**Product:** a racing quadcopter kit with a live camera view (FPV), in the five-inch propeller class

**Who needs it and why**
- Schools and clubs that teach building, programming and racing.
- Pupils assemble it, crash it, repair it and fly again the same afternoon.

**Volume and price**
- 500 kits a year.
- Mid-priced: cost matters, but not at the expense of flying.

**Flight targets**
- Flying mass with battery: 500 g.
- Payload: 0.3 kg.
- Full-throttle lift: at least four times the flying weight with payload.
- Flight time without payload: 0.16 h (9.6 minutes) in a hover.
- Supply: 14.8 V lithium polymer pack, charged off the craft.

**Size**
- Within 320 × 320 mm with the propellers turning, and 120 mm high with aerials.

**Must fit common spares**
- Five-inch (127 mm) propellers for a 5 mm shaft.
- Motors with four M3 holes in a cross, 16 and 19 mm apart.
- Flight boards with M3 holes on a 30.5 mm square.
- Cameras 22 mm wide with M2 threads in their sides.

**Use**
- Camera view adjustable from level to at least 50° up.
- Propellers must not work loose in flight.
- A damaged motor can be changed with hand tools and no soldering.
- Pupils load their own software over USB, log flights to a memory card and connect two sensors of their own.
- The handset's switch, or a lost signal, stops all motors.

**Environment**
- Dry weather outdoors, with grass, dust and frequent hard landings.

**Open**
- Construction, materials, processes and suppliers.

---

**What the lift target asks of each rotor**

With 500 g of craft and 0.3 kg of payload, four times the weight is 0.8 × 9.81 × 4 = 31 N, or 7.8 N a rotor. I size the structure for 10 N at each motor. The propeller class fixes the disc at 127 mm, so lift has to come from speed and blade area. I choose three blades. My estimate, still to be tested, is 9.7 N for 0.098 N·m at 26,000 rpm.

A small geared motor could give that torque, but its gears would take every crash. A direct-drive outrunner of 2300 rpm/V needs no gears. At 26,000 rpm it generates 26,000 / 2300 = 11.3 V, which leaves 3.5 V of the 14.8 V to drive current. Its constant is 60 / (2π × 2300) = 0.0042 N·m/A, so 25 A gives about 0.1 N·m. That barely reaches the propeller's estimated peak, before the motor's own losses, so a bench run must show whether it does. The continuous rating is 0.05 N·m, so full throttle is for seconds. A hover needs about 0.012 N·m.

**Where the blades leave room**

The motors stand on a 152 mm square. Neighbouring discs clear each other by 25 mm, but the closer neighbours are the posts that hold up the roof: the tips pass them by about 2.5 mm. On a 146 mm square they would strike. The blades turn below the roof, so the roof may overhang the discs.

The battery hangs underneath. On the roof, a pack of 35 × 74 mm would lie on the radios' ties and over the hole for the receiver's aerial. Without feet the craft would land on its battery, and a crushed cell can catch fire. So under each motor stands a 34 mm foot, moulded in PA6 and held by the motor's own screws, which reaches 5 mm below the strap.

Posts 40 mm long set the cage height. The upper board's top lies 15 mm above the deck, its plugs add 6 mm, and the radios hang up to 7 mm below the roof. The remaining 12 mm is for wire bends.

**One plate or four arms**

Bolted arms could be replaced singly, but they need a second centre plate. At 57 × 90 × 2 mm in laminate that is 16 g, before screws. I cut the body and arms as one 4 mm X plate. The price is that a broken arm means a new plate and a full rebuild.

Each arm is 20 mm wide with three triangular windows. At the window nearest the root about 9.7 mm of laminate remains, 48 mm from the motor. The stress is 10 × 48 / (9.7 × 4² / 6) = 19 MPa, against the 300 MPa or so that carbon laminate bears in bending. Stiffness sets the thickness: a 2 mm plate would have an eighth of it.

In 7075-T6 the plates would weigh about 55 g more, and the craft would pass 500 g. So they are carbon laminate, with plies in four directions because the arms lie askew to the sheet. The price is that laminate splinters where metal bends. The plates come fully drilled and with sealed edges. Pupils must not file them, and must wear gloves to change a splintered one. All flat plates are routed, so inside corners carry a cutter radius and the tab slots have relieved ends.

**The motors**

At 2,000 motors a year I buy the wound stators, magnets and bearings, and make the metal around them. The base is turned and milled from 6061-T6. Its tube holds the stator and two 3 × 8 × 3 mm bearings. The rotor is a 7075-T6 cap with nine vents, pressed into a C45 steel ring turned from tube.

The ring's wall is 1.2 mm because it carries the magnets' flux. Half a magnet covers about 13 mm² at about 1.2 T, so the ring's 1.2 × 8.2 mm section runs at 1.6 T. A 1 mm wall would reach about 1.9 T and saturate. The air gap is then 0.23 mm. At the unloaded speed of 34,000 rpm each 0.3 g magnet pulls outward with 0.0003 × 3565² × 0.012 = 46 N. It pushes against the ring, so the glue doesn't carry it.

The shaft is 42CrMo4, hardened and ground. An O-ring under the lower bearing takes up end play and preloads both bearings. Clockwise motors get left-hand M5 threads and black nuts, the others right-hand threads and silver nuts, so propeller drag tightens every nut.

The propellers are injection moulded in polycarbonate, one mould for each hand, and the bores are reamed afterwards. The trailing edge stays 0.5 mm thick so that the mould fills, at some cost in drag.

**Current through a small craft**

Four motors at 25 A draw 100 A. A 1.1 Ah pack rated at 95C should give 104 A, but that is by its label, so its current and voltage must be measured. Four separate speed controllers on the arms would be cheaper to replace, but they put mass at the ends and need four supply runs. One motor board in the middle has a single pair of battery leads. If it fails, all four channels go with it.

The flight controller sits above it, with USB, a card slot and two bus sockets. Both are FR4 boards on the 30.5 mm pattern. Each rides on silicone grommets in 4 mm holes, so no screw touches it. Plain nuts clamp the stack screws to the deck first.

Each motor's leads end in a three-pin plug tied to its arm, so a motor comes off with four screws and one cut tie. The front phase wires are tied to the posts because the blades pass so near. The battery leads run under the capacitor's tie to a plug tied beneath the tail.

**Tilting the camera**

The camera hangs between two 2 mm plates whose tabs stand in both the X plate and the roof. Two M2 screws form the pivot, and their squeeze holds the angle. A guide screw on each side runs in an arc slot whose ends stop the tilt at 0° and 55°. The pivot lies 4.7 mm ahead of the posts, so a straight 1.5 mm key passes them.

**Building and opening it**

Posts, motors and feet go on the X plate first. Then come the stack screws, motor board, power plug, flight controller, motor plugs and camera. The radios are tied and taped under the roof, which closes with four screws. Pad, battery and strap follow. The battery is then plugged in for a trial without propellers: each motor must turn the right way, and stop at the switch and on a lost signal. It is unplugged before the propellers go on, and plugged in again only to fly. New software gets the same trial, with the propellers off. Later, four screws open the cage.

**Check against the brief**

- Mass 500 g: not shown. The estimate is 489 g, only 2% below the limit, so the craft must be weighed. With aluminium plates and no feet it would be 530 g; laminate takes off 55 g, the feet and their longer screws add 12 g, and the USB socket and card slot 2 g. The fuse and the second compass must share the 11 g that are left, and the payload mount must come off with the payload. The larger pack takes it past 500 g: will the buyer accept that?
- Payload and lift: to be tested. By my thrust estimate, 4 × 9.7 = 38.8 N against 0.79 × 9.81 = 7.7 N is 5 times. That is for the 2 s that full throttle may last, and the brief sets no longer time. Once the board cuts the current to 60 A, lift falls to about 38.8 × 0.6^(2/3) = 27.6 N, or 3.6 times. Are 2 s enough for the buyer? If not, motors, plug, board and pack must carry the peak for longer. The payload has no mount of its own and needs a locking one over the middle of the roof, clear of the radios' ties.
- Flight time 9.6 minutes: missed. At an estimated 7.1 A hover, 1.1 / 7.1 h is 9.3 minutes to an empty pack, but a fifth of the charge must stay in, so 0.8 × 1.1 / 7.1 h is only 7.4 minutes. A 1.3 Ah pack must be fitted: 25 g heavier, it makes 514 g and a 7.6 A hover, and 0.8 × 1.3 / 7.6 h is still only 8.2 minutes. More efficient propellers must also bring the hover down to 0.8 × 1.3 / 0.16 = 6.5 A.
- Size: met as drawn, at 279 × 279 mm of the 320 × 320 allowed, and 109 mm of the 120 mm height on its feet. The larger pack may add 10 mm of height at most, to be checked once it is drawn.
- Supply: met, with a four-cell 14.8 V pack and a balance plug for the charger.
- Camera: met, 0 to 55° where 0 to 50° is asked.
- Spares: met for all four patterns, with a 5 mm shaft for 127 mm propellers, M3 motor holes 16 and 19 mm apart, M3 stack screws on a 30.5 mm square, and M2 screws for a camera 28 − 2 × 3 = 22 mm wide.
- Propellers staying on: thread hand and locking nuts are meant to provide for it; to be tested. The shaft ends 0.3 mm below the nut's top, so it must first be lengthened until a full thread shows above the nylon.
- Motor change without soldering: met if the spare motor comes with its plug fitted; one with bare leads needs the plug soldered on first.
- Repair the same afternoon: not shown for a broken arm. Pupils' rebuild on a new X plate must be timed; if it takes too long, the arms must bolt on singly.
- USB, card and two sensor sockets: met. The USB socket opens to the left and the card slot to the right, so both are reached with the cage closed.
- Stop on switch or lost signal: provided for; to be tested.
- Dust and hard landings: to be tested. The motors are open and unsealed. A hard landing bends the arms, so the pack may still strike the ground. Their bend must be worked out for a drop, and the feet lengthened if it uses up the 5 mm under the strap.
- Cost: not costed. The kit must be priced at 500 a year before release.

Weak spots remain. In aluminium the arms would first bend at an estimated 145 Hz. Laminate has about 45 GPa of stiffness to aluminium's 71, which makes it 145 × √(45 / 71) = 115 Hz. The rotors pass that speed on their way to about 153 Hz in a hover, so vibration needs an early test. The motor screws clamp through 2 mm of nylon, which creeps, so they must be checked before each day's flying. A motor must never be refitted without its foot: the 10 mm screws would then reach 6 mm into it, and its windings start at 5.4 mm. Thrust reaches the lower bearing through the O-ring, and how far that settles under 10 N is unknown. It must be measured, and a stiffer ring fitted if the bearings lose their preload. The 100 A peak exceeds the power plug's 60 A rating, and the motor board bears it only in bursts, so the board is set to cut it to 60 A after 2 s. Whether plug and board stay cool enough until then is to be tested. The pack has no fuse and needs one that carries the peak but opens on a short. Motor currents upset the compass, so flying by heading needs a second one, which the model still lacks, wired to the spare pads but mounted away from the power leads.

**Next**

None of this is in the model that follows, and all of it holds up release:

1. Choose a fuse that carries 100 A for 2 s and 60 A after that, and find it a place in the battery lead.
2. Learn the payload's shape from the buyer, then draw its mount.
3. Change pack and propellers, then recheck lift and the arms' frequency.
4. Lengthen the motor shafts until a full thread shows above the nuts' nylon.

design.py (build123d, millimetres) builds the pieces and their assembly, and ends with product, the parts list, where each made piece names the folder of its shop programs. Its other words: bodies: what moves as one, the first standing still; joins: how the copies of a body hold; joints: a tree, each at 0 in the pose drawn; holds_by: the pair that keeps a setting, or hand, or load; flexible: thin and springy; stops: copies that meet at the end of a range; cables: drawn only; order: each copy with the way it comes from, and how far; show: about six seconds of the product at work; in_place: wound, tied or threaded where it sits; yearly: how many are made in a year; spec: the ratings, loads, sizes and flows of such a product; drives: what moves each axis; tools: tool points with their payload; balances: it walks, flies, swims or balances. Part 1 of 2:

FILE: design.py
"""Five-inch racing quadcopter. The camera looks toward -y; +x is the craft's left."""
import math

from build123d import *


# ---- Heights, from the floor up
FOOT_REACH = 5  # the feet hold the battery strap so far off the floor
STRAP_T, STRAP_W = 1, 20
BATTERY_W, BATTERY_H, BATTERY_R, BATTERY_FRONT = 35, 26, 3, -39
BATTERY_L = 74
PAD_T, PAD_W, PAD_YS, PAD_NOTCH_D = 2, 35, (-38, 27), 8
FRAME_T, PLATE_T, CAGE_H = 4, 2, 40
BELLY = FOOT_REACH + STRAP_T + BATTERY_H + PAD_T
DECK = BELLY + FRAME_T
ROOF = DECK + CAGE_H

# ---- X plate
MOTOR_AT = 76
FRONT_SWEEP, REAR_SWEEP = 35.5, 32.5
ARM_W, MOTOR_PAD_D, CROTCH_R = 20, 28.5, 4
BODY_W, BODY_FRONT, BODY_REAR = 57, -42, 48
TRUSS_FROM, TRUSS_PITCH, TRUSS_BAYS, TRUSS_BASE, TRUSS_W, TRUSS_R = 24, 12, 3, 18, 11, 1.2
MOTOR_HOLES = [(9.5, 45), (8, 135), (9.5, 225), (8, 315)]  # radius, angle from the arm: the 16 x 19 M3 motor pattern
MOTOR_RELIEF_D = 8
FOOT_T, FOOT_PAD_D, FOOT_D, FOOT_BORE, FOOT_BEVEL = 2, 26, 8.6, 4.6, 0.6  # slim enough to pass the motor screws' heads
M3_CLEAR, M2_CLEAR = 3.2, 2.2
POSTS = [(25, -29), (-25, -29), (-25.5, 29), (25.5, 29)]
POST_AF, POST_THREAD = 5.5, 8
STACK_Y, STACK_PITCH = 3, 30.5  # the 30.5 x 30.5 M3 flight stack pattern
SINK_D = 6.72  # ISO 10642 M3 heads lie flush above the battery
STRAP_SLOT_X, STRAP_SLOT_W, STRAP_SLOT_L = 22.5, 5, 22
WINDOW_R, FRONT_WINDOW = 2.5, (-8, 8, -38, -25)  # windows as x0, x1, y0, y1
MIDDLE_WINDOW, SPINE_W = (-10, 10, -17, 20), 8
TAIL_WINDOWS = [(SPINE_W / 2, 16, 26, 41), (-16, -SPINE_W / 2, 26, 41)]

# ---- Top plate: cut-outs as x0, x1, y0, y1
TOP_SIDE = [(20, -42), (28.7, -29.5), (30, -21), (30, 41.5), (18, 53.5)]
TOP_CORNER_R, NOTCH_R, CUT_R = 3, 4.5, 1.1
LENS_NOTCH = (-10, 10, -50, -26.5)
EDGE_NOTCHES = [(28, 35, -15, 18), (-35, -25, -13, 8.5), (-35, -25, 18.7, 26)]
BIG_WINDOW, LABEL_WINDOW = (-19, -2, 14.3, 35), (-21, -2.7, -10, 5)
SMALL_WINDOWS = [(12.5, 24.3, -3, 4), (13, 24, -15.3, -9.5)]
SLOT_W = 2.2
VTX_SLOT, STEM_SLOT = (4.1, -13, 4.1, 8.7), (19.6, 14, 19.6, 36.3)  # slots from end to end: x0, y0, x1, y1
SPARE_SLOTS = [(9.2, 0, 9.2, 18), (-23, 8.3, -18, 8.3), (-11, 8.3, 0.7, 8.3), (-23, -21.7, -18, -21.7), (-11, -21.7, 11, -21.7)]
AERIAL_HOLE_Y, AERIAL_HOLE_D, AERIAL_SCREW_X = 46, 8, 6.2
SPARE_D, SPARE_SQUARES = 3, [(0, 25.25), (-12.25, -0.75)]  # middles of two spare 30.5 squares
SPARE_HOLES = [(10, -6), (10, 24.5), (4, 25), (26.7, 23)]
CORNER_HOLE_X, CORNER_HOLE_Y, CORNER_HOLE_D = 25, 37, 3.5

# ---- Camera and its plates
CHEEK_X, CHEEK_Y, CHEEK_L, CHEEK_BULGE_R = 15, -30.7, 20.6, 16
TAB_L, TAB_PLAY, TAB_RELIEF_R, BONE_L = 14.8, 0.2, 0.85, 4.4
BULGE_H, LOW_HOLE = 28, (-6.5, 12)
PIVOT_AHEAD, PIVOT_H, GUIDE_R = 3, 29, 7.5  # ahead of the tabs, so that a straight key passes the standoff
TILT, TILT_RANGE = 45, (0, 55)  # degrees up
CAMERA_W, CAMERA_DROP = 22, 3  # the lens axis lies below the pivot
CAMERA_NOSE, CAMERA_NOSE_D, CAMERA_SLOPE = 5, 15.6, 30  # the case's conical front ends so far ahead of the pivot
CAMERA_BACK, CAMERA_THREAD, GUIDE_SCREW_L = 7, 5, 10
LOCK_RING_D, LOCK_RING_H, LOCK_RING_FLUTES = 15.4, 2, 24
LENS_D, LENS_REACH, LENS_HEAD, LENS_BARREL_D, GLASS_D = 17.5, 16.5, 5.5, 14, 5
CUP_D, CUP_H, CUP_FLOOR = 7.5, 3.5, 1
SPACER_D, SPACER_L = 6, CHEEK_X - PLATE_T / 2 - CAMERA_W / 2

# ---- 2205 motor: heights from the underside of its base
MOTOR_D, MOTOR_H, BELL_TOP = 27.9, 31.7, 18
BASE_H, BASE_FLOOR, BASE_FOOT_D, BASE_BEVEL, BASE_RIM = 6, 3, 24.4, 1, 1.05
FEET, WINDOW_ANGLE, BASE_WINDOW_H, BASE_WINDOW_R, LEAD_WINDOW_R, MILL_R = 6, 38, 4.6, 11.8, 9.5, 1.1
TUBE_D, TUBE_STEP_D, TUBE_TOP, TUBE_BORE = 10, 11.4, 13, 7
BEARING_ID, BEARING_OD, BEARING_W, BEARING_SPLIT = 3, 8, 3, 4.4  # MR83ZZ
LOW_BEARING_Z, BEARING_SEAT_D = 2.2, BEARING_OD - 0.012  # N7
STATOR_D, STATOR_H, STATOR_Z, SLOTS = 22, 5, 7.2, 12
YOKE_D, TOOTH_W, SHOE_T, SLOT_GAP = 12.6, 1.8, 0.7, 1.4
COIL_IN, COIL_OUT, COIL_BUILD, COIL_END = 6.6, 10, 0.75, 1.8
POLES, MAGNET_T, MAGNET_H, MAGNET_ARC, GLUE = 14, 1.5, 6, 21, 0.02
RING_Z, RING_TOP = 6.3, 14.5
RING_WALL = 1.2  # carries the flux from magnet to magnet
RING_PRESS, SPIGOT_H, CAP_BORE, CAP_T, CAP_HUB_D, CAP_HUB_Z = 0.06, 3, 23.2, 1.2, 9, 14.2
COMB_H, COMB_PLAY, COMB_R = 1.2, 0.4, 10  # teeth on the spigot's end space the magnets, with that many degrees of play
CAP_BEVEL_W, CAP_BEVEL_H = 2.4, 1.5
VENTS, VENT_ANGLE, VENT_R, VENT_Z = 9, 29, 10.2, 14.4
SEAT_D, PRESS, COLLAR_D, COLLAR_H, SHOULDER_D = 5.5, 0.03, 7, 0.8, 4.2
PROP_SHAFT_D, PROP_THREAD_Z, END_THREAD, END_DRILL = 5, 22.5, 4.2, 5.4  # M5 x 0.8 propeller seat
WASHER_D, WASHER_T, LEAD_IN = 5, 0.3, 0.3
JOURNAL_D = BEARING_ID - 0.005  # g5: the bell slides out
CORD_D, CORD_SQUEEZE = 1, 0.2  # an O-ring under the lower bearing takes up the end play and preloads both bearings
SHAFT_END = LOW_BEARING_Z - CORD_D + CORD_SQUEEZE
MAGNET_TOP = RING_TOP - SPIGOT_H + COMB_H
RING_BORE = MOTOR_D - 2 * RING_WALL

# ---- 5 inch propeller: heights from the underside of its hub
BLADES, HUB_D, HUB_H, HUB_BORE, HUB_R, DRAFT = 3, 13, 7, 5.05, 0.5, 1
NOSE_LAND, TAIL_LAND = 0.3, 0.5  # the mould parts on the round nose and on the trailing edge, which would not fill if thinner
AEROFOIL = [(0, 0), (0.015, 0.32), (0.06, 0.64), (0.15, 0.88), (0.3, 1), (0.6, 0.93), (0.85, 0.63), (1, 0)]  # share of the chord, share of the thickness
BLADE = [  # along the blade; leading edge, trailing edge; their heights; thickness
    (3.5, 4.2, -4.2, 5.2, 1.5, 3.4), (8, 5.2, -5.8, 5.9, 1.2, 2.5), (14, 7.0, -8.8, 6.3, 0.9, 2.0), (22, 7.8, -9.6, 6.5, 0.8, 1.7),
    (32, 7.7, -9.1, 6.5, 1.1, 1.6), (43, 6.9, -7.7, 6.3, 2.0, 1.4), (52, 5.2, -6.8, 5.7, 2.8, 1.3), (58, 2.4, -6.4, 5.1, 3.2, 1.3),
    (61.5, -1.2, -6.3, 4.3, 3.3, 1.2), (63.2, -4.6, -6.2, 3.6, 3.3, 1.1)]
CAMBER = 0.035
NUT_H, NUT_AF, NUT_FLANGE_D, NUT_HEX_H, NUT_RING_D, NUT_RING_H = 7, 8, 11.8, 5, 6.4, 2  # DIN 6926 M5

# ---- Stack
BOARD_T, BOARD_R = 1.6, 3
FC_W = 39
ESC_W, ESC_L, STACK_SPACER_H, M3_NUT_H = 46, 42, 5, 2.4
DAMPER_D, DAMPER_WAIST, DAMPER_LIP, DAMPER_SQUEEZE = 6.5, 4, 1.7, 0.2  # M3 flight stack grommets, in the boards' holes
DAMPER_H = DAMPER_LIP - DAMPER_SQUEEZE
ESC_Z = DECK + M3_NUT_H + DAMPER_H
FC_Z = ESC_Z + BOARD_T + 2 * DAMPER_H + STACK_SPACER_H
PHASE_PAD_X, PHASE_PAD_YS = 21.1, (1.9, 5.7, 9.5)  # places on the boards count from the stack's middle
BATTERY_PADS, CAPACITOR_PADS = {"+": (8.3, 17.4), "-": (-8.3, 17.4)}, {"+": (1.75, 19.4), "-": (-1.75, 19.4)}
PHASE_HOLE_D, BATTERY_HOLE_D, LEG_HOLE_D = 1.8, 3.6, 0.9
CAPACITOR_D, CAPACITOR_L, CAPACITOR_Y, CAPACITOR_TIE_Y, LEG_D = 8, 16, 26.5, 32, 0.6  # it lies on the X plate's spine
LINK_Y, CAMERA_PORT, VTX_PORT = -16.5, (4.5, -15), (-5, -15)
RECEIVER_PORT, BUS_PORTS = (5.5, 15.5), [(16.3, -5.5), (10.2, -5.5)]
USB_PORT, USB_L, USB_W, USB_H = (19.8, 5.2), 7.35, 8.94, 3.2  # USB-C, at the flight controller's left edge
CARD_PORT, CARD_L, CARD_W, CARD_H = (-19.5, 0), 15, 14, 1.9  # microSD, at its right edge
SH_PITCH, SH_DEEP, SH_HIGH, SH_GRIP = 1, 2.9, 4.25, 1.8  # JST SH
BUS_L, BUS_W, BUS_H, BUS_PITCH = 9.9, 4.9, 5.9, 2.5  # Molex 5267-03A

# ---- Plugs, ties and wires
PLUG_W, PLUG_H, PLUG_WAIST, PLUG_COLLAR, PLUG_SHEATH, PLUG_PITCH = 12.5, 5.5, 5, 1.2, 7, 3.5  # MR30
PLUG_NECK = 0.8
PLUG_HALF = PLUG_WAIST + PLUG_COLLAR + PLUG_SHEATH
FRONT_PLUG, REAR_PLUG = (51, 2.4, -11), (53.5, 0, 0)  # along the arm, across it, skew
FRONT_TIE_AT = 49
TIE_W, TIE_T, TIE_HEAD, TIE_HEAD_H = 2.5, 1, 4.6, 3.6
POST_TIE_H = 13
STEM_TIE_YS, VTX_TIE_Y, BAR_TIE_X = (19.3, 27.5), -3, -16.8
LEAD_D, PHASE_D, MAINS_D, SIGNAL_D = 1.7, 2.3, 3.2, 0.8
XT_W, XT_T, XT_L, XT_BEVEL, XT_PITCH, XT_SHEATH = 15.8, 8, 16, 2.4, 7.2, 7  # XT60H
XT_WAIST, XT_WAIST_L, XT_NECK = 12.5, 4, 1  # its grip, in which the tie lies
XT_TIE_X, XT_Y = -9, (TAIL_WINDOWS[0][3] + BODY_REAR) / 2  # it is tied on edge under the tail
BALANCE_AT, BALANCE_PITCH = (-6, 48, FOOT_REACH + 6), 2.5  # JST XH, for the charger

# ---- Radios
VTX_BOARD, VTX_EAR, VTX_CAN, VTX_T, VTX_CAN_H = (-25, 2, -8, 17), (-30.5, -23, 2.5, 17), (-14.5, 1.5, -7, 9), 1, 3
VTX_JACK_Y, VTX_SOCKET = 12, (-18.5, -5.5)
VTX_TAPE = (-25, -22, -8, 16)  # tape and shield bear on the top plate, one on each side of the window
STEM_X, STEM_D, STEM_BEND_R = 9, 3.8, 5
STEM_KNEES = [(STEM_X, 61, ROOF - STEM_D / 2), (5, 72.5, ROOF + 6)]
CAP_AT, CAP_LEAN, CAP_D, CAP_H, NECK_D, NECK_H = (5.7, 77, ROOF + 18), (-26, 6, 0), 16.4, 11, 5.6, 4.5
RECEIVER, RECEIVER_H, TAPE_T = (12.5, 24.5, -1.5, 17), 5, 2
RECEIVER_TAPE = (RECEIVER[0] + 1, RECEIVER[1] - 1, SMALL_WINDOWS[0][3], STEM_SLOT[1])
CAPACITOR_TAPE = (1 - SPINE_W / 2, SPINE_W / 2 - 1, CAPACITOR_Y + 1, CAPACITOR_Y + CAPACITOR_L - 1)
XT_TAPE = (XT_TIE_X - XT_WAIST + 1, XT_TIE_X - XT_WAIST + XT_L - 0.5, XT_Y - 3, XT_Y + 3)

UP = (Align.CENTER, Align.CENTER, Align.MIN)
DOWN = (Align.CENTER, Align.CENTER, Align.MAX)
STACK_HOLES = [(sx * STACK_PITCH / 2, sy * STACK_PITCH / 2) for sx in (1, -1) for sy in (1, -1)]
STACK_SCREWS = [(x, STACK_Y + y) for x, y in STACK_HOLES]
CAPACITOR_Z = DECK + TAPE_T + CAPACITOR_D / 2
MAINS_BESIDE = (CAPACITOR_D + MAINS_D) / 2 + 0.1  # the battery leads run along the capacitor, under its tie

# Front left, front right, rear right, rear left. An arm's +x points from its motor to its root.
ROTORS = ["front left", "front right", "rear right", "rear left"]
CORNERS = [(1, -1), (-1, -1), (-1, 1), (1, 1)]
HEADINGS = [180 - FRONT_SWEEP, FRONT_SWEEP, -REAR_SWEEP, 180 + REAR_SWEEP]
BLADE_ANGLES = [-16, -25, -53, -59]
ARMS = [Location((sx * MOTOR_AT, sy * MOTOR_AT), heading) for (sx, sy), heading in zip(CORNERS, HEADINGS)]


def polar(radius, angle):
    return radius * math.cos(math.radians(angle)), radius * math.sin(math.radians(angle))


def turned(*points):
    """The half section (radius, height) of a round piece."""
    with BuildSketch(Plane.XZ) as half:
        Polygon(*points, align=None)
    return half.sketch


def patch(sides, radius, z=0):
    """A rectangle x0, x1, y0, y1 with round corners."""
    x0, x1, y0, y1 = sides
    with BuildSketch(Plane.XY.offset(z)) as shape:
        with Locations(((x0 + x1) / 2, (y0 + y1) / 2)):
            RectangleRounded(x1 - x0, y1 - y0, radius)
    return shape.sketch


def notch(inner, angle):
    """A sector that is milled in from a motor's rim, about +x."""
    with BuildSketch() as shape:
        with BuildLine():
            CenterArc((0, 0), inner, -angle / 2, angle)
            Polyline(polar(inner, angle / 2), polar(MOTOR_D, angle / 2), polar(MOTOR_D, -angle / 2), polar(inner, -angle / 2))
        make_face()
        fillet(shape.vertices().sort_by(Axis.X)[:2], MILL_R)
    return shape.sketch


def tab_slots():
    """The two slots for the camera plates' tabs, with a relief across each end."""
    with BuildSketch() as slots:
        with Locations((CHEEK_X, CHEEK_Y), (-CHEEK_X, CHEEK_Y)):
            Rectangle(PLATE_T + TAB_PLAY, TAB_L + TAB_PLAY - SLOT_W)
            with GridLocations(0, TAB_L + TAB_PLAY - SLOT_W, 1, 2):
                SlotOverall(BONE_L, SLOT_W)
    return slots.sketch


# ================================================================ Frame
def make_x_plate():
    with BuildSketch() as bay:
        Polygon((-TRUSS_BASE / 2, TRUSS_W / 2), (0, -TRUSS_W / 2), (TRUSS_BASE / 2, TRUSS_W / 2), align=None)
        fillet(bay.vertices(), TRUSS_R)
    with BuildPart() as plate:
        with BuildSketch() as outline:
            with Locations((0, (BODY_FRONT + BODY_REAR) / 2)):
                Rectangle(BODY_W, BODY_REAR - BODY_FRONT)
            with Locations(*ARMS):
                Rectangle(MOTOR_AT, ARM_W, align=(Align.MIN, Align.CENTER))
                Circle(MOTOR_PAD_D / 2)
            fillet([v for v in outline.vertices() if abs(v.X) < MOTOR_AT / 2], CROTCH_R)
            fillet([v for v in outline.vertices() if abs(v.X) > MOTOR_AT / 2 and any(e.geom_type == GeomType.LINE and e.distance_to(v) < 0.01 for e in outline.edges())], CROTCH_R)
        extrude(amount=FRAME_T)
        with BuildSketch():
            for arm, (sx, sy) in zip(ARMS, CORNERS):
                with Locations(arm):
                    Circle(MOTOR_RELIEF_D / 2)
                    with Locations(*[polar(*hole) for hole in MOTOR_HOLES]):
                        Circle(M3_CLEAR / 2)
                    with Locations(*[Location((TRUSS_FROM + k * TRUSS_PITCH, 0), 180 * (k + (sx < 0))) for k in range(TRUSS_BAYS)]):
                        add(bay.sketch)
            with Locations(*POSTS):
                Circle(M3_CLEAR / 2)
            with Locations((STRAP_SLOT_X, STACK_Y), (-STRAP_SLOT_X, STACK_Y)):
                RectangleRounded(STRAP_SLOT_W, STRAP_SLOT_L, CUT_R)
            for window in (FRONT_WINDOW, MIDDLE_WINDOW, *TAIL_WINDOWS):
                add(patch(window, WINDOW_R))
            add(tab_slots())
        extrude(amount=FRAME_T, mode=Mode.SUBTRACT)
        with Locations(*[Location(place, (180, 0, 0)) for place in STACK_SCREWS]):
            CounterSinkHole(M3_CLEAR / 2, SINK_D / 2, counter_sink_angle=90)
    return plate.part


def make_top_plate():
    with BuildPart() as plate:
        with BuildSketch() as outline:
            Polygon(*TOP_SIDE, *[(-x, y) for x, y in reversed(TOP_SIDE)], align=None)
            fillet(outline.vertices(), TOP_CORNER_R)
            add(patch(LENS_NOTCH, NOTCH_R), mode=Mode.SUBTRACT)
            fillet([v for v in outline.vertices().group_by(Axis.Y)[0] if abs(v.X) < CHEEK_X], TOP_CORNER_R)
            for cut in EDGE_NOTCHES:
                add(patch(cut, CUT_R), mode=Mode.SUBTRACT)
        extrude(amount=PLATE_T)
        with BuildSketch():
            for cut in (BIG_WINDOW, LABEL_WINDOW, *SMALL_WINDOWS):
                add(patch(cut, CUT_R))
            for x0, y0, x1, y1 in (VTX_SLOT, STEM_SLOT, *SPARE_SLOTS):
                with Locations(((x0 + x1) / 2, (y0 + y1) / 2)):
                    SlotOverall(x1 - x0 + y1 - y0, SLOT_W, rotation=90 if x0 == x1 else 0)
            add(tab_slots())
            with Locations(*POSTS):
                Circle(M3_CLEAR / 2)
            with Locations(*SPARE_HOLES, *[(cx + x, cy + y) for cx, cy in SPARE_SQUARES for x, y in STACK_HOLES]):
                Circle(SPARE_D / 2)
            with Locations((CORNER_HOLE_X, CORNER_HOLE_Y), (-CORNER_HOLE_X, CORNER_HOLE_Y)):
                Circle(CORNER_HOLE_D / 2)
            with Locations((0, AERIAL_HOLE_Y)):
                Circle(AERIAL_HOLE_D / 2)
                with GridLocations(2 * AERIAL_SCREW_X, 0, 2, 1):
                    Circle(M2_CLEAR / 2)
        extrude(amount=PLATE_T, mode=Mode.SUBTRACT)
    return plate.part


def make_camera_plate():
    """Lies flat: +x is toward the tail, y is the height above the deck."""
    with BuildPart() as plate:
        with BuildSketch() as outline:
            with Locations((0, BULGE_H)):
                Circle(CHEEK_BULGE_R)
            Rectangle(2 * CHEEK_BULGE_R, CAGE_H, align=(Align.MAX, Align.MIN), mode=Mode.INTERSECT)
            Rectangle(CHEEK_L, CAGE_H, align=(Align.CENTER, Align.MIN))
            fillet([v for v in outline.vertices() if 0 < v.Y < BULGE_H and abs(v.X + CHEEK_L / 2) < 0.01], TOP_CORNER_R)
            with Locations((0, -FRAME_T)):
                Rectangle(TAB_L, FRAME_T + CAGE_H + PLATE_T, align=(Align.CENTER, Align.MIN))
            with Locations((0, CAGE_H / 2)), GridLocations(TAB_L + 2 * TAB_RELIEF_R, CAGE_H, 2, 2):
                Circle(TAB_RELIEF_R, mode=Mode.SUBTRACT)
            chamfer(outline.vertices().group_by(Axis.Y)[0] + outline.vertices().group_by(Axis.Y)[-1], LEAD_IN)
        extrude(amount=PLATE_T)
        with Locations((*LOW_HOLE, PLATE_T), (-PIVOT_AHEAD, PIVOT_H, PLATE_T)):
            Hole(M2_CLEAR / 2)
        with BuildLine(mode=Mode.PRIVATE) as swing:
            CenterArc((0, 0), GUIDE_R, 270 - TILT_RANGE[1], TILT_RANGE[1] - TILT_RANGE[0])
        with BuildSketch():  # the guide screw's slot, and its twin for a camera that is fitted upside down
            with Locations((-PIVOT_AHEAD, PIVOT_H)), PolarLocations(0, 2):
                SlotArc(swing.wire(), M2_CLEAR)
        extrude(amount=PLATE_T, mode=Mode.SUBTRACT)
    return plate.part


def make_standoff():
    with BuildPart() as post:
        with BuildSketch():
            RegularPolygon(POST_AF / 2, 6, major_radius=False)
        extrude(amount=CAGE_H)
        with Locations(Plane.XY.offset(CAGE_H), Plane.YX):
            CounterSinkHole(1.5, 1.5 + LEAD_IN, POST_THREAD, 90)  # M3
            Hole(1.25, POST_THREAD + 1.5)
    return post.part


def make_battery_pad():
    """Its notches leave the stack screws' heads free."""
    with BuildPart() as pad:
        with BuildSketch():
            add(patch((-PAD_W / 2, PAD_W / 2, *PAD_YS), BATTERY_R))
            add(patch(MIDDLE_WINDOW, WINDOW_R), mode=Mode.SUBTRACT)
            with Locations(*[(x + math.copysign(PAD_NOTCH_D / 2, x), y) for x, y in STACK_SCREWS]):
                SlotCenterToCenter(PAD_NOTCH_D, PAD_NOTCH_D, mode=Mode.SUBTRACT)
        extrude(amount=PAD_T)
    return pad.part


def make_landing_foot():
    """Hangs from its top at z = 0; its closed end keeps grit out of the motor."""
    root, bore, length = FOOT_D / 2, FOOT_BORE / 2, BELLY
    lean = length * math.tan(math.radians(DRAFT))
    with BuildPart() as foot:
        revolve(turned((0, FOOT_T - length), (bore - lean, FOOT_T - length), (bore, 0), (FOOT_PAD_D / 2, 0), (FOOT_PAD_D / 2, -FOOT_T), (root + FOOT_BEVEL, -FOOT_T),
                       (root, -FOOT_T - FOOT_BEVEL), (root - lean, FOOT_BEVEL - length), (root - lean - FOOT_BEVEL, -length), (0, -length)), Axis.Z)
        with Locations(*[polar(*hole) for hole in MOTOR_HOLES]):
            Hole(M3_CLEAR / 2, FOOT_T)
    return foot.part


# ================================================================ Motor
def make_motor_base():
    r = MOTOR_D / 2
    with BuildPart() as base:
        revolve(turned((0, 0), (BASE_FOOT_D / 2, 0), (r, BASE_BEVEL), (r, BASE_H), (r - BASE_RIM, BASE_H), (r - BASE_RIM, BASE_FLOOR),
                       (TUBE_STEP_D / 2, BASE_FLOOR), (TUBE_STEP_D / 2, STATOR_Z), (TUBE_D / 2, STATOR_Z), (TUBE_D / 2, TUBE_TOP - LEAD_IN),
                       (TUBE_D / 2 - LEAD_IN, TUBE_TOP), (0, TUBE_TOP)), Axis.Z)
        seat, low, high = BEARING_SEAT_D / 2, LOW_BEARING_Z + BEARING_W, TUBE_TOP - BEARING_W
        revolve(turned((0, 0), (seat + LEAD_IN, 0), (seat, LEAD_IN), (seat, low), (TUBE_BORE / 2, low), (TUBE_BORE / 2, high), (seat, high),
                       (seat, TUBE_TOP - LEAD_IN), (seat + LEAD_IN, TUBE_TOP), (0, TUBE_TOP)), Axis.Z, mode=Mode.SUBTRACT)
        with BuildSketch():
            with PolarLocations(0, FEET):
                add(notch(BASE_WINDOW_R, WINDOW_ANGLE))
            with PolarLocations(0, 2):
                add(notch(LEAD_WINDOW_R, WINDOW_ANGLE))
        extrude(amount=BASE_WINDOW_H, mode=Mode.SUBTRACT)
        with Locations(*[(*polar(*hole), BASE_FLOOR) for hole in MOTOR_HOLES]):
            Hole(1.5, BASE_FLOOR)  # M3
    return base.part


def make_bell_cap():
    r, spigot, foot = MOTOR_D / 2, (RING_BORE + RING_PRESS) / 2, RING_TOP - SPIGOT_H
    with BuildPart() as cap:
        revolve(turned((SEAT_D / 2, CAP_HUB_Z + LEAD_IN), (SEAT_D / 2 + LEAD_IN, CAP_HUB_Z), (CAP_HUB_D / 2, CAP_HUB_Z), (CAP_HUB_D / 2, BELL_TOP - CAP_T),
                       (CAP_BORE / 2, BELL_TOP - CAP_T), (CAP_BORE / 2, foot), (spigot - LEAD_IN / 2, foot), (spigot, foot + LEAD_IN), (spigot, RING_TOP), (r, RING_TOP),
                       (r, BELL_TOP - CAP_BEVEL_H), (r - CAP_BEVEL_W, BELL_TOP), (SEAT_D / 2, BELL_TOP)), Axis.Z)
        with BuildSketch(Plane.XY.offset(VENT_Z)):
            with PolarLocations(0, VENTS):
                add(notch(VENT_R, VENT_ANGLE))
        extrude(amount=BELL_TOP - VENT_Z, mode=Mode.SUBTRACT)
        with BuildSketch(Plane.XY.offset(foot)):
            with PolarLocations(0, POLES):
                add(notch(COMB_R, MAGNET_ARC + COMB_PLAY))
        extrude(amount=COMB_H, mode=Mode.SUBTRACT)
    return cap.part


def make_rotor_ring():
    r, bore, edge = MOTOR_D / 2, RING_BORE / 2, LEAD_IN / 2
    with BuildPart() as ring:
        revolve(turned((bore, RING_Z), (r, RING_Z), (r, RING_TOP - edge), (r - edge, RING_TOP), (bore + edge, RING_TOP), (bore, RING_TOP - edge)), Axis.Z)
    return ring.part


def make_shaft():
    """Clockwise motors take it with a left-hand M5 thread, the others with a right-hand one."""
    journal, seat, stud, collar = JOURNAL_D / 2, (SEAT_D + PRESS) / 2, PROP_SHAFT_D / 2, CAP_HUB_Z - COLLAR_H
    with BuildPart() as shaft:
        revolve(turned((0, SHAFT_END), (journal - LEAD_IN / 2, SHAFT_END), (journal, SHAFT_END + LEAD_IN), (journal, TUBE_TOP), (SHOULDER_D / 2, TUBE_TOP),
                       (SHOULDER_D / 2, collar), (COLLAR_D / 2, collar), (COLLAR_D / 2, CAP_HUB_Z), (seat, CAP_HUB_Z), (seat, BELL_TOP - 2 * LEAD_IN), (stud, BELL_TOP - LEAD_IN / 3),
                       (stud, MOTOR_H - 2 * LEAD_IN), (stud - 2 * LEAD_IN, MOTOR_H), (0, MOTOR_H)), Axis.Z)
        with Locations(Plane.YX.offset(-SHAFT_END)):
            Hole(1, END_THREAD)  # M2
            Hole(0.8, END_DRILL)
    return shaft.part


def make_stator_core():
    with BuildPart() as core:
        with BuildSketch():
            Circle(STATOR_D / 2)
            Circle(STATOR_D / 2 - SHOE_T, mode=Mode.SUBTRACT)
            with PolarLocations(STATOR_D / 2, SLOTS, 180 / SLOTS):
                Rectangle(4 * SHOE_T, SLOT_GAP, mode=Mode.SUBTRACT)
            with PolarLocations(0, SLOTS):
                Rectangle((STATOR_D - SHOE_T) / 2, TOOTH_W, align=(Align.MIN, Align.CENTER))
            Circle(YOKE_D / 2)
            Circle(TUBE_D / 2 + GLUE, mode=Mode.SUBTRACT)
        extrude(amount=STATOR_H)
    return core.part


def make_winding():
    """A coil on each tooth, linked under the stator."""
    with BuildPart() as winding:
        with BuildSketch(*[Plane.YZ.rotated((0, 0, k * 360 / SLOTS)).offset(COIL_IN) for k in range(SLOTS)]):
            with Locations((0, STATOR_H / 2)):
                SlotOverall(STATOR_H + 2 * COIL_END, TOOTH_W + 2 * COIL_BUILD, rotation=90)
                Rectangle(TOOTH_W, STATOR_H, mode=Mode.SUBTRACT)
        extrude(amount=COIL_OUT - COIL_IN)
        revolve(turned((COIL_IN + 0.3, -0.5), (COIL_IN + 0.3, -1.3), (COIL_IN + 1.3, -1.3), (COIL_IN + 1.3, -0.5)), Axis.Z)
    return winding.part


def make_magnet():
    outer = RING_BORE / 2 - GLUE
    with BuildPart() as magnet:
        revolve(turned((outer - MAGNET_T, 0), (outer, 0), (outer, MAGNET_H), (outer - MAGNET_T, MAGNET_H)), Axis.Z, MAGNET_ARC)
    return magnet.part


def make_outer_ring():
    """With the balls and both shields, which lie below its faces."""
    with BuildPart() as ring:
        add(make_sleeve(BEARING_SPLIT + 0.1, BEARING_OD, BEARING_W, 0.15))
        with Locations(Plane.XY.offset(BEARING_W), Plane.YX):
            Hole(TUBE_BORE / 2, 0.2)
    return ring.part


def make_o_ring():
    with BuildPart() as ring:
        Torus((BEARING_ID + CORD_D) / 2, CORD_D / 2)
    return ring.part


def make_sleeve(bore, outside, length, edge=0):
    """Bearing rings, washers and spacers."""
    with BuildPart() as sleeve:
        Cylinder(outside / 2, length, align=UP)
        Hole(bore / 2)
        if edge:
            chamfer(sleeve.edges().filter_by(GeomType.CIRCLE), edge)
    return sleeve.part


# ================================================================ Propeller
def camber_line(row, hand, share):
    """The point of a blade section's middle line at that share of its chord."""
    along, lead, trail, lead_z, trail_z, _ = row
    return Vector(along, hand * (lead + (trail - lead) * share), lead_z + (trail_z - lead_z) * share + 4 * CAMBER * (lead - trail) * share * (1 - share))


def aerofoil(row, hand):
    land = lambda share: NOSE_LAND if share < 0.5 else TAIL_LAND
    halves = [(share, Vector(0, 0, (land(share) + (row[-1] - land(share)) * fullness) / 2)) for share, fullness in AEROFOIL]
    upper, lower = ([camber_line(row, hand, share) + half * side for share, half in halves] for side in (1, -1))
    with BuildLine() as line:
        Spline(*upper)
        Line(upper[-1], lower[-1])
        Spline(*reversed(lower))
        Line(lower[0], upper[0])
    return Face(line.wire())


def make_blade(hand):
    with BuildPart() as blade:
        loft([aerofoil(row, hand) for row in BLADE])
    return blade.part


def make_propeller(hand):
    """hand 1 turns anticlockwise, seen from above, and -1 clockwise."""
    lean = HUB_H * math.tan(math.radians(DRAFT)) / 2
    with BuildPart() as propeller:
        Cone(HUB_D / 2 + lean, HUB_D / 2 - lean, HUB_H, align=UP)
        fillet(propeller.edges().group_by(Axis.Z)[-1], HUB_R)
        with PolarLocations(0, BLADES):
            add(make_blade(hand))
        Hole(HUB_BORE / 2)
    return propeller.part


def make_propeller_ccw():
    return make_propeller(1)


def make_propeller_cw():
    return make_propeller(-1)


def make_prop_nut():
    r, corner = NUT_AF / 2, NUT_AF / math.sqrt(3)
    with BuildPart() as nut:
        with BuildSketch():
            RegularPolygon(r, 6, major_radius=False)
        extrude(amount=NUT_HEX_H)
        revolve(turned((r, NUT_HEX_H), (corner + 0.1, NUT_HEX_H - 0.5), (corner + 0.1, NUT_HEX_H)), Axis.Z, mode=Mode.SUBTRACT)
        revolve(turned((0, 0), (NUT_FLANGE_D / 2, 0), (NUT_FLANGE_D / 2, 0.9), (r - 0.1, 1.8), (r - 0.1, NUT_H), (0, NUT_H)), Axis.Z)
        fillet(nut.edges().group_by(Axis.Z)[-1], 0.6)
        with Locations((0, 0, NUT_H)):
            CounterBoreHole(PROP_SHAFT_D / 2, NUT_RING_D / 2, NUT_RING_H)
    return nut.part


# ================================================================ Screws and spacers
def make_screw(d, length, head_d, head_h, form, key=0):
    """form: "cap", "button", "pan" or "countersunk"; key: across the hexagon socket, or 0 for a cross recess."""
    with BuildPart() as screw:
        if form == "button":
            with BuildSketch(Plane.XZ):
                with BuildLine():
                    Polyline((key * 0.65, head_h), (0, head_h), (0, 0), (head_d / 2, 0), (head_d / 2, 0.25))
                    RadiusArc((head_d / 2, 0.25), (key * 0.65, head_h), -head_d / 2)
                make_face()
            revolve(axis=Axis.Z)
        elif form == "countersunk":
            Cone(d / 2, head_d / 2, head_h, align=DOWN)
        else:
            Cylinder(head_d / 2, head_h, align=UP)
            fillet(screw.edges().group_by(Axis.Z)[-1], head_h * (0.5 if form == "pan" else 0.1))
        Cylinder(d / 2, length, align=DOWN)
        chamfer(screw.edges().group_by(Axis.Z)[0], 0.12 * d)
        with BuildSketch(Plane.XY.offset(0 if form == "countersunk" else head_h)):
            if key:
                RegularPolygon(key / 2, 6, major_radius=False)
            else:
                Rectangle(head_d / 2, d / 4)
                Rectangle(d / 4, head_d / 2)
        extrude(amount=-0.55 * head_h, mode=Mode.SUBTRACT)
    return screw.part


def make_guide_screw():
    with BuildPart() as screw:
        Cylinder(1, GUIDE_SCREW_L, align=DOWN)
        chamfer(screw.edges().group_by(Axis.Z)[0], 0.24)
        with BuildSketch():
            RegularPolygon(0.45, 6, major_radius=False)
        extrude(amount=-1.2, mode=Mode.SUBTRACT)
    return screw.part


def make_deck_nut():
    """ISO 4032 M3."""
    with BuildPart() as nut:
        with BuildSketch():
            RegularPolygon(POST_AF / 2, 6, major_radius=False)
        extrude(amount=M3_NUT_H)
        Hole(1.5)
    return nut.part


def make_stack_nut():
    """ISO 10511 M3."""
    with BuildPart() as nut:
        add(make_deck_nut())
        Cylinder(2.6, 4, align=UP)
        fillet(nut.edges().group_by(Axis.Z)[-1], 0.4)
        Hole(1.5)
    return nut.part


def make_damper():
    """A grommet at its free height, with the board's underside at z = 0."""
    bore, waist, lip = M3_CLEAR / 2 - 0.05, DAMPER_WAIST / 2, DAMPER_D / 2
    with BuildPart() as damper:
        revolve(turned((bore, -DAMPER_LIP), (lip, -DAMPER_LIP), (lip, 0), (waist, 0), (waist, BOARD_T), (lip, BOARD_T), (lip, BOARD_T + DAMPER_LIP), (bore, BOARD_T + DAMPER_LIP)), Axis.Z)
        chamfer([e for e in damper.edges().filter_by(GeomType.CIRCLE) if e.radius > waist + 0.1 and not -0.1 < e.center().Z < BOARD_T + 0.1], 0.5)
    return damper.part


def make_cup_washer():
    with BuildPart() as cup:
        Cylinder(CUP_D / 2, CUP_H, align=UP)
        fillet(cup.edges().group_by(Axis.Z)[-1], 0.4)
        with Locations((0, 0, CUP_H)):
            CounterBoreHole(M2_CLEAR / 2, 2.05, CUP_H - CUP_FLOOR)
    return cup.part


# ================================================================ Camera: about its pivot (x), looking along +z, with +y up
def make_camera_case():
    nose, foot = CAMERA_NOSE_D / 2, CAMERA_NOSE - (CAMERA_W - CAMERA_NOSE_D / 2) * math.tan(math.radians(CAMERA_SLOPE))
    with BuildPart() as front:
        revolve(turned((0, CAMERA_NOSE), (nose, CAMERA_NOSE), (CAMERA_W, foot), (CAMERA_W, -CAMERA_BACK), (0, -CAMERA_BACK)), Axis.Z)
    with BuildPart() as case:
        with BuildSketch(Plane.XY.offset(-CAMERA_BACK)):
            with Locations((0, -CAMERA_DROP)):
                RectangleRounded(CAMERA_W, CAMERA_W, 1.5)
        extrude(amount=CAMERA_BACK + CAMERA_NOSE)
        with Locations((0, -CAMERA_DROP)):
            add(front.part, mode=Mode.INTERSECT)
        with Locations((0, -CAMERA_DROP, CAMERA_NOSE)):
            Hole(6, 7)  # M12 lens mount
        with Locations((0, 0), (0, -GUIDE_R)), Locations(Plane.YZ.offset(CAMERA_W / 2), Plane.ZY.offset(CAMERA_W / 2)):
            Hole(1, CAMERA_THREAD)  # M2
    return case.part


def make_camera_lens():
    r, barrel, head, ring, mount = LENS_D / 2, LENS_BARREL_D / 2, LENS_REACH - LENS_HEAD, LOCK_RING_D / 2, CAMERA_NOSE
    with BuildPart() as lens:
        revolve(turned((0, mount - 6), (6, mount - 6), (6, mount), (ring, mount), (ring, mount + LOCK_RING_H), (barrel - 1, mount + LOCK_RING_H), (barrel - 1, head - 1.5), (r, head), (r, LENS_REACH - 0.4),
                       (r - 0.4, LENS_REACH), (r - 1.1, LENS_REACH), (r - 1.4, LENS_REACH - 0.8), (GLASS_D / 2 + 0.4, LENS_REACH - 0.3), (GLASS_D / 2, LENS_REACH - 0.3),
                       (GLASS_D / 2, LENS_REACH - 1.5), (0, LENS_REACH - 1.5)), Axis.Z)
        with Locations((0, 0, mount + LOCK_RING_H)), PolarLocations(ring, LOCK_RING_FLUTES):
            Hole(0.4, LOCK_RING_H - 0.6)
    return lens.part


def make_lens_glass():
    with BuildPart() as glass:
        with BuildSketch(Plane.XZ):
            with BuildLine():
                Polyline((0, 1.5), (0, 0), (GLASS_D / 2, 0), (GLASS_D / 2, 0.9))
                RadiusArc((GLASS_D / 2, 0.9), (0, 1.5), -5.5)
            make_face()
        revolve(axis=Axis.Z)
    return glass.part


def make_camera_board():
    with BuildPart() as board:
        with BuildSketch():
            RectangleRounded(CAMERA_W - 3, CAMERA_W - 3, 1)
        extrude(amount=-1)
        with Locations((0, CAMERA_DROP, -1)):
            Box(6, SH_HIGH, 2.4, align=DOWN)  # the lead's socket
    return board.part


# ================================================================ Boards and their connectors
def make_board(width, length):
    with BuildPart() as board:
        with BuildSketch():
            RectangleRounded(width, length, BOARD_R)
            with Locations(*STACK_HOLES):
                Circle(DAMPER_WAIST / 2, mode=Mode.SUBTRACT)
        extrude(amount=BOARD_T)
    return board.part


def make_motor_board():
    with BuildPart() as board:
        add(make_board(ESC_W, ESC_L))
        with Locations(*BATTERY_PADS.values()):
            Hole(BATTERY_HOLE_D / 2)
        with Locations(*CAPACITOR_PADS.values()):
            Hole(LEG_HOLE_D / 2)
        with Locations(*[(sx * PHASE_PAD_X, sy * y) for sx, sy in CORNERS for y in PHASE_PAD_YS]):
            Hole(PHASE_HOLE_D / 2)
    return board.part


def make_flight_controller():
    return make_board(FC_W, FC_W)


def make_sh_socket(pins):
    """JST SH, open toward +z."""
    with BuildPart() as socket:
        Box(pins * SH_PITCH + 2, SH_DEEP, SH_HIGH, align=UP)
        with Locations((0, 0, SH_HIGH)):
            Box(pins * SH_PITCH + 0.8, SH_DEEP - 1, 3, align=DOWN, mode=Mode.SUBTRACT)
    return socket.part


def make_sh_plug(pins):
    with BuildPart() as plug:
        with Locations((0, 0, SH_HIGH)):
            Box(pins * SH_PITCH + 0.8, SH_DEEP - 1, 3, align=DOWN)
            Box(pins * SH_PITCH + 2, SH_DEEP - 0.1, SH_GRIP, align=UP)
    return plug.part


def make_bus_socket():
    with BuildPart() as socket:
        Box(BUS_W, BUS_L, BUS_H, align=UP)
        with Locations((0, 0, 1.4)):
            Box(BUS_W - 1.4, BUS_L - 1.4, BUS_H, align=UP, mode=Mode.SUBTRACT)
            with Locations((BUS_W / 2, 0)), GridLocations(0, 2 * BUS_PITCH, 1, 2):
                Box(2, 1.4, BUS_H, align=UP, mode=Mode.SUBTRACT)  # keyways
            with GridLocations(0, BUS_PITCH, 1, 3):
                Cylinder(0.35, BUS_H - 2, align=UP)
    return socket.part


def make_usb_socket():
    """USB-C, open toward +x."""
    with BuildPart() as socket:
        for less, length, mode in ((0, USB_L, Mode.ADD), (0.6, USB_L - 1, Mode.SUBTRACT)):
            with BuildSketch(Plane.YZ):
                with Locations((0, USB_H / 2)):
                    SlotOverall(USB_W - less, USB_H - less)
            extrude(amount=-length, mode=mode)
        with Locations((-0.5, 0, USB_H / 2)):
            Box(USB_L - 1, 6.7, 0.7, align=(Align.MAX, Align.CENTER, Align.CENTER))
    return socket.part


def make_card_slot():
    """microSD, open toward -x."""
    with BuildPart() as slot:
        Box(CARD_L, CARD_W, CARD_H, align=(Align.MIN, Align.CENTER, Align.MIN))
        with Locations((0, 0, CARD_H / 2)):
            Box(CARD_L - 1, 11.2, 0.9, align=(Align.MIN, Align.CENTER, Align.CENTER), mode=Mode.SUBTRACT)
    return slot.part


def make_capacitor():
    """Lies along +y behind the motor board, whose top is z = 0. Its legs arch over into their holes, and so give as the board moves."""
    end, axis, arch = CAPACITOR_Y - STACK_Y, CAPACITOR_Z - ESC_Z - BOARD_T, 2.5
    with BuildPart() as can:
        with BuildSketch(Plane.ZX.offset(end)):
            with Locations((axis, 0)):
                Circle(CAPACITOR_D / 2)
        extrude(amount=CAPACITOR_L)
        fillet(can.edges().filter_by(GeomType.CIRCLE), 0.6)
        for x, y in CAPACITOR_PADS.values():
            with BuildLine() as leg:
                FilletPolyline((x, y, -BOARD_T - 0.5), (x, y, arch), (x, end - 2, arch), (x, end - 1.2, axis), (x, end + 1, axis), radius=0.7)
            with BuildSketch(Plane((x, y, -BOARD_T - 0.5))):
                Circle(LEG_D / 2)
            sweep(path=leg.wire())
    return can.part


# ================================================================ Plugs: MR30 along x, the motor's half toward -x
def oval(x, less=0):
    with BuildSketch(Plane.YZ.offset(x)) as section:
        SlotOverall(PLUG_W - less, PLUG_H - less)
    return section.sketch


def contacts(x, d):
    with BuildSketch(Plane.YZ.offset(x)) as row:
        with GridLocations(PLUG_PITCH, 0, 3, 1):
            Circle(d / 2)
    return row.sketch


def make_motor_plug():
    with BuildPart() as plug:
        extrude(oval(-PLUG_WAIST), amount=-PLUG_COLLAR)
        extrude(oval(-PLUG_WAIST, PLUG_NECK), amount=2 * PLUG_WAIST)
        extrude(oval(PLUG_WAIST, 2.2), amount=-7, mode=Mode.SUBTRACT)
        extrude(contacts(PLUG_WAIST - 7, 2), amount=5.5)
        extrude(contacts(-PLUG_WAIST - PLUG_COLLAR, PHASE_D), amount=-3)  # solder cups
    return plug.part


def make_lead_socket():
    with BuildPart() as socket:
        extrude(oval(PLUG_WAIST), amount=PLUG_COLLAR)
        extrude(oval(PLUG_WAIST, 2.2), amount=-6.5)
        extrude(contacts(PLUG_WAIST - 6.5, 2), amount=6, mode=Mode.SUBTRACT)
        extrude(contacts(PLUG_WAIST + PLUG_COLLAR, PHASE_D), amount=3)  # solder cups
    return socket.part


def make_plug_sheath():
    with BuildPart() as sheath:
        extrude(oval(PLUG_WAIST + PLUG_COLLAR), amount=PLUG_SHEATH)
        fillet(sheath.edges().group_by(Axis.X)[-1], 0.6)
        extrude(contacts(PLUG_WAIST + PLUG_COLLAR, PHASE_D + 0.2), amount=PLUG_SHEATH, mode=Mode.SUBTRACT)
    return sheath.part


def xt_outline(z, less=0):
    """XT60, keyed by two bevelled corners."""
    with BuildSketch(Plane.XY.offset(z)) as section:
        Rectangle(XT_W - less, XT_T - less)
        chamfer(section.vertices().group_by(Axis.X)[0], XT_BEVEL - less / 3)
    return section.sketch


def make_xt_plug():
    with BuildPart() as plug:
        extrude(xt_outline(0), amount=XT_WAIST - XT_WAIST_L / 2)
        extrude(xt_outline(0, XT_NECK), amount=XT_L)
        extrude(xt_outline(XT_L), amount=XT_WAIST + XT_WAIST_L / 2 - XT_L)
        extrude(xt_outline(0, 1.8), amount=XT_L / 2, mode=Mode.SUBTRACT)
        with Locations((0, 0, 1)), GridLocations(XT_PITCH, 0, 2, 1):
            Cylinder(1.75, XT_L + 2, align=UP)
    return plug.part


def make_xt_socket():
    with BuildPart() as socket:
        extrude(xt_outline(0), amount=-XT_L / 2)
        extrude(xt_outline(0, 1.8), amount=XT_L / 2 - 0.5)
        with GridLocations(XT_PITCH, 0, 2, 1):
            Cylinder(1.75, XT_L / 2, align=UP, mode=Mode.SUBTRACT)
            Cylinder(1.75, XT_L / 2 + 3, align=DOWN)
    return socket.part


def make_xt_sheath():
    """Covers the solder cups."""
    with BuildPart() as sheath:
        extrude(xt_outline(0), amount=XT_SHEATH)
        with GridLocations(XT_PITCH, 0, 2, 1):
            Hole(1.75)
    return sheath.part

# ================================================================ Battery
def make_battery():
    with BuildPart() as pack:
        Box(BATTERY_W, BATTERY_L, BATTERY_H, align=(Align.CENTER, Align.MIN, Align.MIN))
        fillet(pack.edges(), BATTERY_R)
        with BuildSketch(Plane.XZ, Plane.XZ.offset(0.4 - BATTERY_L)):  # the shrink sleeve's open ends
            with Locations((0, BATTERY_H / 2)):
                RectangleRounded(BATTERY_W - 9, BATTERY_H - 2 * BATTERY_R - 0.4, 7)
        extrude(amount=-0.4, mode=Mode.SUBTRACT)
    return pack.part


def make_balance_plug():
    """Open toward +y."""
    with BuildPart() as plug:
        Box(4 * BALANCE_PITCH + 3.2, 7.5, 4.1, align=(Align.CENTER, Align.MIN, Align.CENTER))
        Box(4 * BALANCE_PITCH + 4.8, 0.8, 4.1, align=(Align.CENTER, Align.MIN, Align.CENTER))
        with BuildSketch(Plane.XZ.offset(-7.5)):
            with GridLocations(BALANCE_PITCH, 0, 5, 1):
                Rectangle(1, 1)
        extrude(amount=5, mode=Mode.SUBTRACT)
    return plug.part


def make_strap():
    slot, side, low = STRAP_SLOT_X - STRAP_SLOT_W / 2, BATTERY_W / 2 - BATTERY_R, FOOT_REACH + STRAP_T + BATTERY_R
    half = [(side, low), (slot - BATTERY_R, BELLY - BATTERY_R), (slot - BATTERY_R, BELLY)]
    with BuildPart() as strap:
        with BuildSketch(Plane.XZ) as loop:
            Polygon(*half, *[(-x, z) for x, z in reversed(half)], align=None)
            offset(amount=BATTERY_R)
            with Locations((0, DECK)):
                Rectangle(2 * slot, FRAME_T, align=(Align.CENTER, Align.MAX))
            hole = loop.sketch_local
            offset(amount=STRAP_T)
            add(hole, mode=Mode.SUBTRACT)
        extrude(amount=STRAP_W / 2, both=True)
    return strap.part


# ================================================================ Cable ties: each is a loop in its own xy plane
def make_tie(wraps, head_at, head_angle):
    """wraps: the corners (x, y) and circles (x, y, r) that it is drawn round."""
    rim = [p for w in wraps for p in ([w] if len(w) == 2 else [(w[0] + x, w[1] + y) for x, y in (polar(w[2] / math.cos(math.pi / 16), 11.25 + 22.5 * k) for k in range(16))])]
    with BuildPart() as tie:
        with BuildSketch() as loop:
            Polygon(*hull(rim), align=None)
            hole = loop.sketch_local
            offset(amount=TIE_T)
            add(hole, mode=Mode.SUBTRACT)
        extrude(amount=TIE_W / 2, both=True)
        with Locations(Location(head_at, head_angle)):
            Box(TIE_HEAD_H, TIE_HEAD, TIE_HEAD, align=(Align.MIN, Align.CENTER, Align.CENTER))
            with Locations((TIE_HEAD_H, 0)):
                Box(TIE_HEAD_H, 1.6, TIE_W + 0.3, mode=Mode.SUBTRACT)
    return tie.part


def hull(points):
    """The convex outline of these points, anticlockwise."""
    def side(run):
        out = []
        for p in run:
            while len(out) > 1 and (out[-1][0] - out[-2][0]) * (p[1] - out[-2][1]) - (out[-1][1] - out[-2][1]) * (p[0] - out[-2][0]) < 1e-6:
                out.pop()
            out.append(p)
        return out[:-1]
    return side(sorted(points)) + side(sorted(points, reverse=True))


def make_arm_tie(plug, tie_at, head_side, head_angle):
    """x runs across the arm, y up from the deck."""
    along, across, skew = plug
    slope = math.tan(math.radians(skew))
    middle, r = across + (tie_at - along) * slope, (PLUG_H - PLUG_NECK) / 2
    reach = (PLUG_W - PLUG_H) / 2 + abs(slope) * TIE_W * 0.7
    arm = [(sx * ARM_W / 2, y) for sx in (1, -1) for y in (0, -FRAME_T)]
    out = polar(r + TIE_T / 2, head_angle)
    head = (middle + reach + out[0], PLUG_H / 2 + out[1]) if head_side > 0 else (-ARM_W / 2 + 1.5, PLUG_H / 2)
    return make_tie([*arm, (middle + reach, PLUG_H / 2, r), (middle - reach, PLUG_H / 2, r)], head, head_angle)


def make_post_tie():
    """Round a front standoff and the three wires on its +x side."""
    wires = [((POST_AF + PHASE_D) / 2 + 0.1, k * PHASE_D, PHASE_D / 2 + 0.1) for k in (-1, 0, 1)]
    return make_tie([*[polar(POST_AF / math.sqrt(3), 30 + 60 * k) for k in range(6)], *wires], (POST_AF / 2 + PHASE_D + 0.7, 0), 0)


def make_vtx_tie():
    """x as in the craft, y up from the top plate's underside; so too the next two, but for the bar tie's x."""
    left, right, low = EDGE_NOTCHES[1][1], VTX_SLOT[0] - SLOT_W / 2, -VTX_CAN_H - VTX_T
    return make_tie([(left, 0), (left, PLATE_T), (right, PLATE_T), (right, 0), (VTX_BOARD[0], low), (VTX_BOARD[1], low)], (VTX_BOARD[1] - 6, low - TIE_T / 2), -90)


def make_stem_tie():
    left, right = BIG_WINDOW[1], STEM_SLOT[0] - SLOT_W / 2
    return make_tie([(left, 0), (left, PLATE_T), (right, PLATE_T), (right, 0), (STEM_X, -STEM_D / 2, STEM_D / 2)], (STEM_X - 2, -STEM_D - TIE_T / 4), -108)


def make_bar_tie():
    """x runs toward the tail."""
    front, rear = LABEL_WINDOW[3], BIG_WINDOW[2]
    return make_tie([(front, 0), (front, PLATE_T), (rear, PLATE_T), (rear, 0), (VTX_JACK_Y - 2, -SIGNAL_D, SIGNAL_D)], (front - TIE_T / 2, -0.5), 180)


def make_capacitor_tie():
    """Round the spine, the capacitor and both battery leads; x as in the craft, y up from the deck."""
    axis, spine = CAPACITOR_Z - DECK, [(sx * SPINE_W / 2, y) for sx in (1, -1) for y in (0, -FRAME_T)]
    leads = [(sx * MAINS_BESIDE, axis, MAINS_D / 2) for sx in (1, -1)]
    return make_tie([*spine, (0, axis, CAPACITOR_D / 2), *leads], (-MAINS_BESIDE - (MAINS_D + TIE_T) / 2, axis), 180)


def make_power_tie():
    """Round the tail and the power plug's grip; x runs toward the tail, y up from the X plate's underside."""
    half, low, bevel = (XT_T - XT_NECK) / 2, XT_NECK / 2 - XT_W - TAPE_T, XT_BEVEL - XT_NECK / 3
    tail = [(x, y) for x in (TAIL_WINDOWS[0][3], BODY_REAR) for y in (0, FRAME_T)]
    grip = [(XT_Y + side * x, y) for side in (1, -1) for x, y in ((half, low + bevel), (half - bevel, low))]
    return make_tie(tail + grip, (BODY_REAR + TIE_T / 2, -XT_W / 2), 0)


# ================================================================ Radios: z = 0 is the top plate's underside, but the floor for the antenna
def make_vtx_board():
    with BuildPart() as board:
        with BuildSketch(Plane.XY.offset(-VTX_CAN_H)):
            add(patch(VTX_BOARD, 1))
            add(patch(VTX_EAR, 2))
            with Locations((VTX_EAR[0] + 2.2, VTX_EAR[2] + 2.8)):
                Circle(M2_CLEAR / 2, mode=Mode.SUBTRACT)
        extrude(amount=-VTX_T)
        with Locations((*VTX_SOCKET, -VTX_CAN_H)):
            Box(6, SH_HIGH, 2.6, align=UP)  # the lead's socket
        with Locations((VTX_BOARD[1] - 2, VTX_JACK_Y, -VTX_CAN_H)):
            Box(4, 3.6, 2.6, align=UP)  # MMCX jack
        with Locations(Location((VTX_BOARD[1], VTX_JACK_Y, -STEM_D / 2), (0, 90, 0))):
            Hole(1, 2.5)
    return board.part


def make_vtx_shield():
    with BuildPart() as can:
        extrude(patch(VTX_CAN, 0.6), amount=-VTX_CAN_H)
    return can.part


def make_antenna():
    """The coaxial stem is bent by hand; the cap holds the circular antenna."""
    cap, z = Location(CAP_AT, CAP_LEAN), ROOF - STEM_D / 2
    start = (VTX_BOARD[1], VTX_JACK_Y, z)
    with BuildPart() as antenna:
        with BuildLine() as path:
            FilletPolyline(start, (STEM_X, VTX_JACK_Y, z), *STEM_KNEES, (cap * Pos(0, 0, -NECK_H - 3)).position, CAP_AT, radius=STEM_BEND_R)
        with BuildSketch(Plane(start, z_dir=(1, 0, 0))):
            Circle(STEM_D / 2)
        sweep(path=path.wire())
        with Locations(Location(start, (0, 90, 0))):
            Cylinder(1, 2.3, align=DOWN)  # MMCX plug
        with Locations(cap):
            Cylinder(NECK_D / 2, NECK_H, align=DOWN)
            Cylinder(CAP_D / 2, CAP_H, align=UP)
        fillet([e for e in antenna.edges().filter_by(GeomType.CIRCLE) if abs(e.radius - CAP_D / 2) < 0.01], 0.7)
    return antenna.part


def make_receiver():
    with BuildPart() as receiver:
        extrude(patch(RECEIVER, 1.5, -TAPE_T), amount=-RECEIVER_H)
        fillet(receiver.edges().filter_by(Axis.Z, reverse=True), 1)
    return receiver.part


def make_tape(sides, thickness):
    with BuildPart() as tape:
        extrude(patch(sides, 0.5), amount=-thickness)
    return tape.part


# ================================================================ Places
MOTORS = [Pos(0, 0, DECK) * arm for arm in ARMS]
BELLS = [Location((sx * MOTOR_AT, sy * MOTOR_AT, DECK), angle) for (sx, sy), angle in zip(CORNERS, BLADE_ANGLES)]
PLUGS = [motor * Location((along, sx * across, PLUG_H / 2), sx * skew) for motor, (sx, sy), (along, across, skew) in zip(MOTORS, CORNERS, (FRONT_PLUG, FRONT_PLUG, REAR_PLUG, REAR_PLUG))]
PIVOT = (0, CHEEK_Y - PIVOT_AHEAD, DECK + PIVOT_H)
CAMERA = Location(PIVOT, (90 - TILT, 0, 0))
LENS = CAMERA * Pos(0, -CAMERA_DROP, 0)
SIDES = [Pos(PIVOT) * Rot(0, 90 * side, 0) for side in (1, -1)]  # +z points out along the pivot
ESC_TOP, FC_TOP = Pos(0, STACK_Y, ESC_Z + BOARD_T), Pos(0, STACK_Y, FC_Z + BOARD_T)
LINKS = [Location((0, STACK_Y + LINK_Y + SH_HIGH / 2, z), (90, 0, 0)) for z in (ESC_Z + BOARD_T + SH_DEEP / 2, FC_Z - SH_DEEP / 2)]
FLIP = Rot(180, 0, 0)
ACROSS = Rot(0, 0, 90) * Rot(90, 0, 0)  # stands a flat piece up, its x along y and its z along x
UNDER_ROOF, XT = Pos(0, 0, ROOF), Location((XT_TIE_X - XT_WAIST, XT_Y, BELLY - TAPE_T - XT_W / 2), (0, 90, 180))

if __name__ == "__main__":
    camera_plate, standoff, base, cap, ring, shaft = make_camera_plate(), make_standoff(), make_motor_base(), make_bell_cap(), make_rotor_ring(), make_shaft()
    core, winding, magnet, ccw, cw, nut = make_stator_core(), make_winding(), make_magnet(), make_propeller_ccw(), make_propeller_cw(), make_prop_nut()
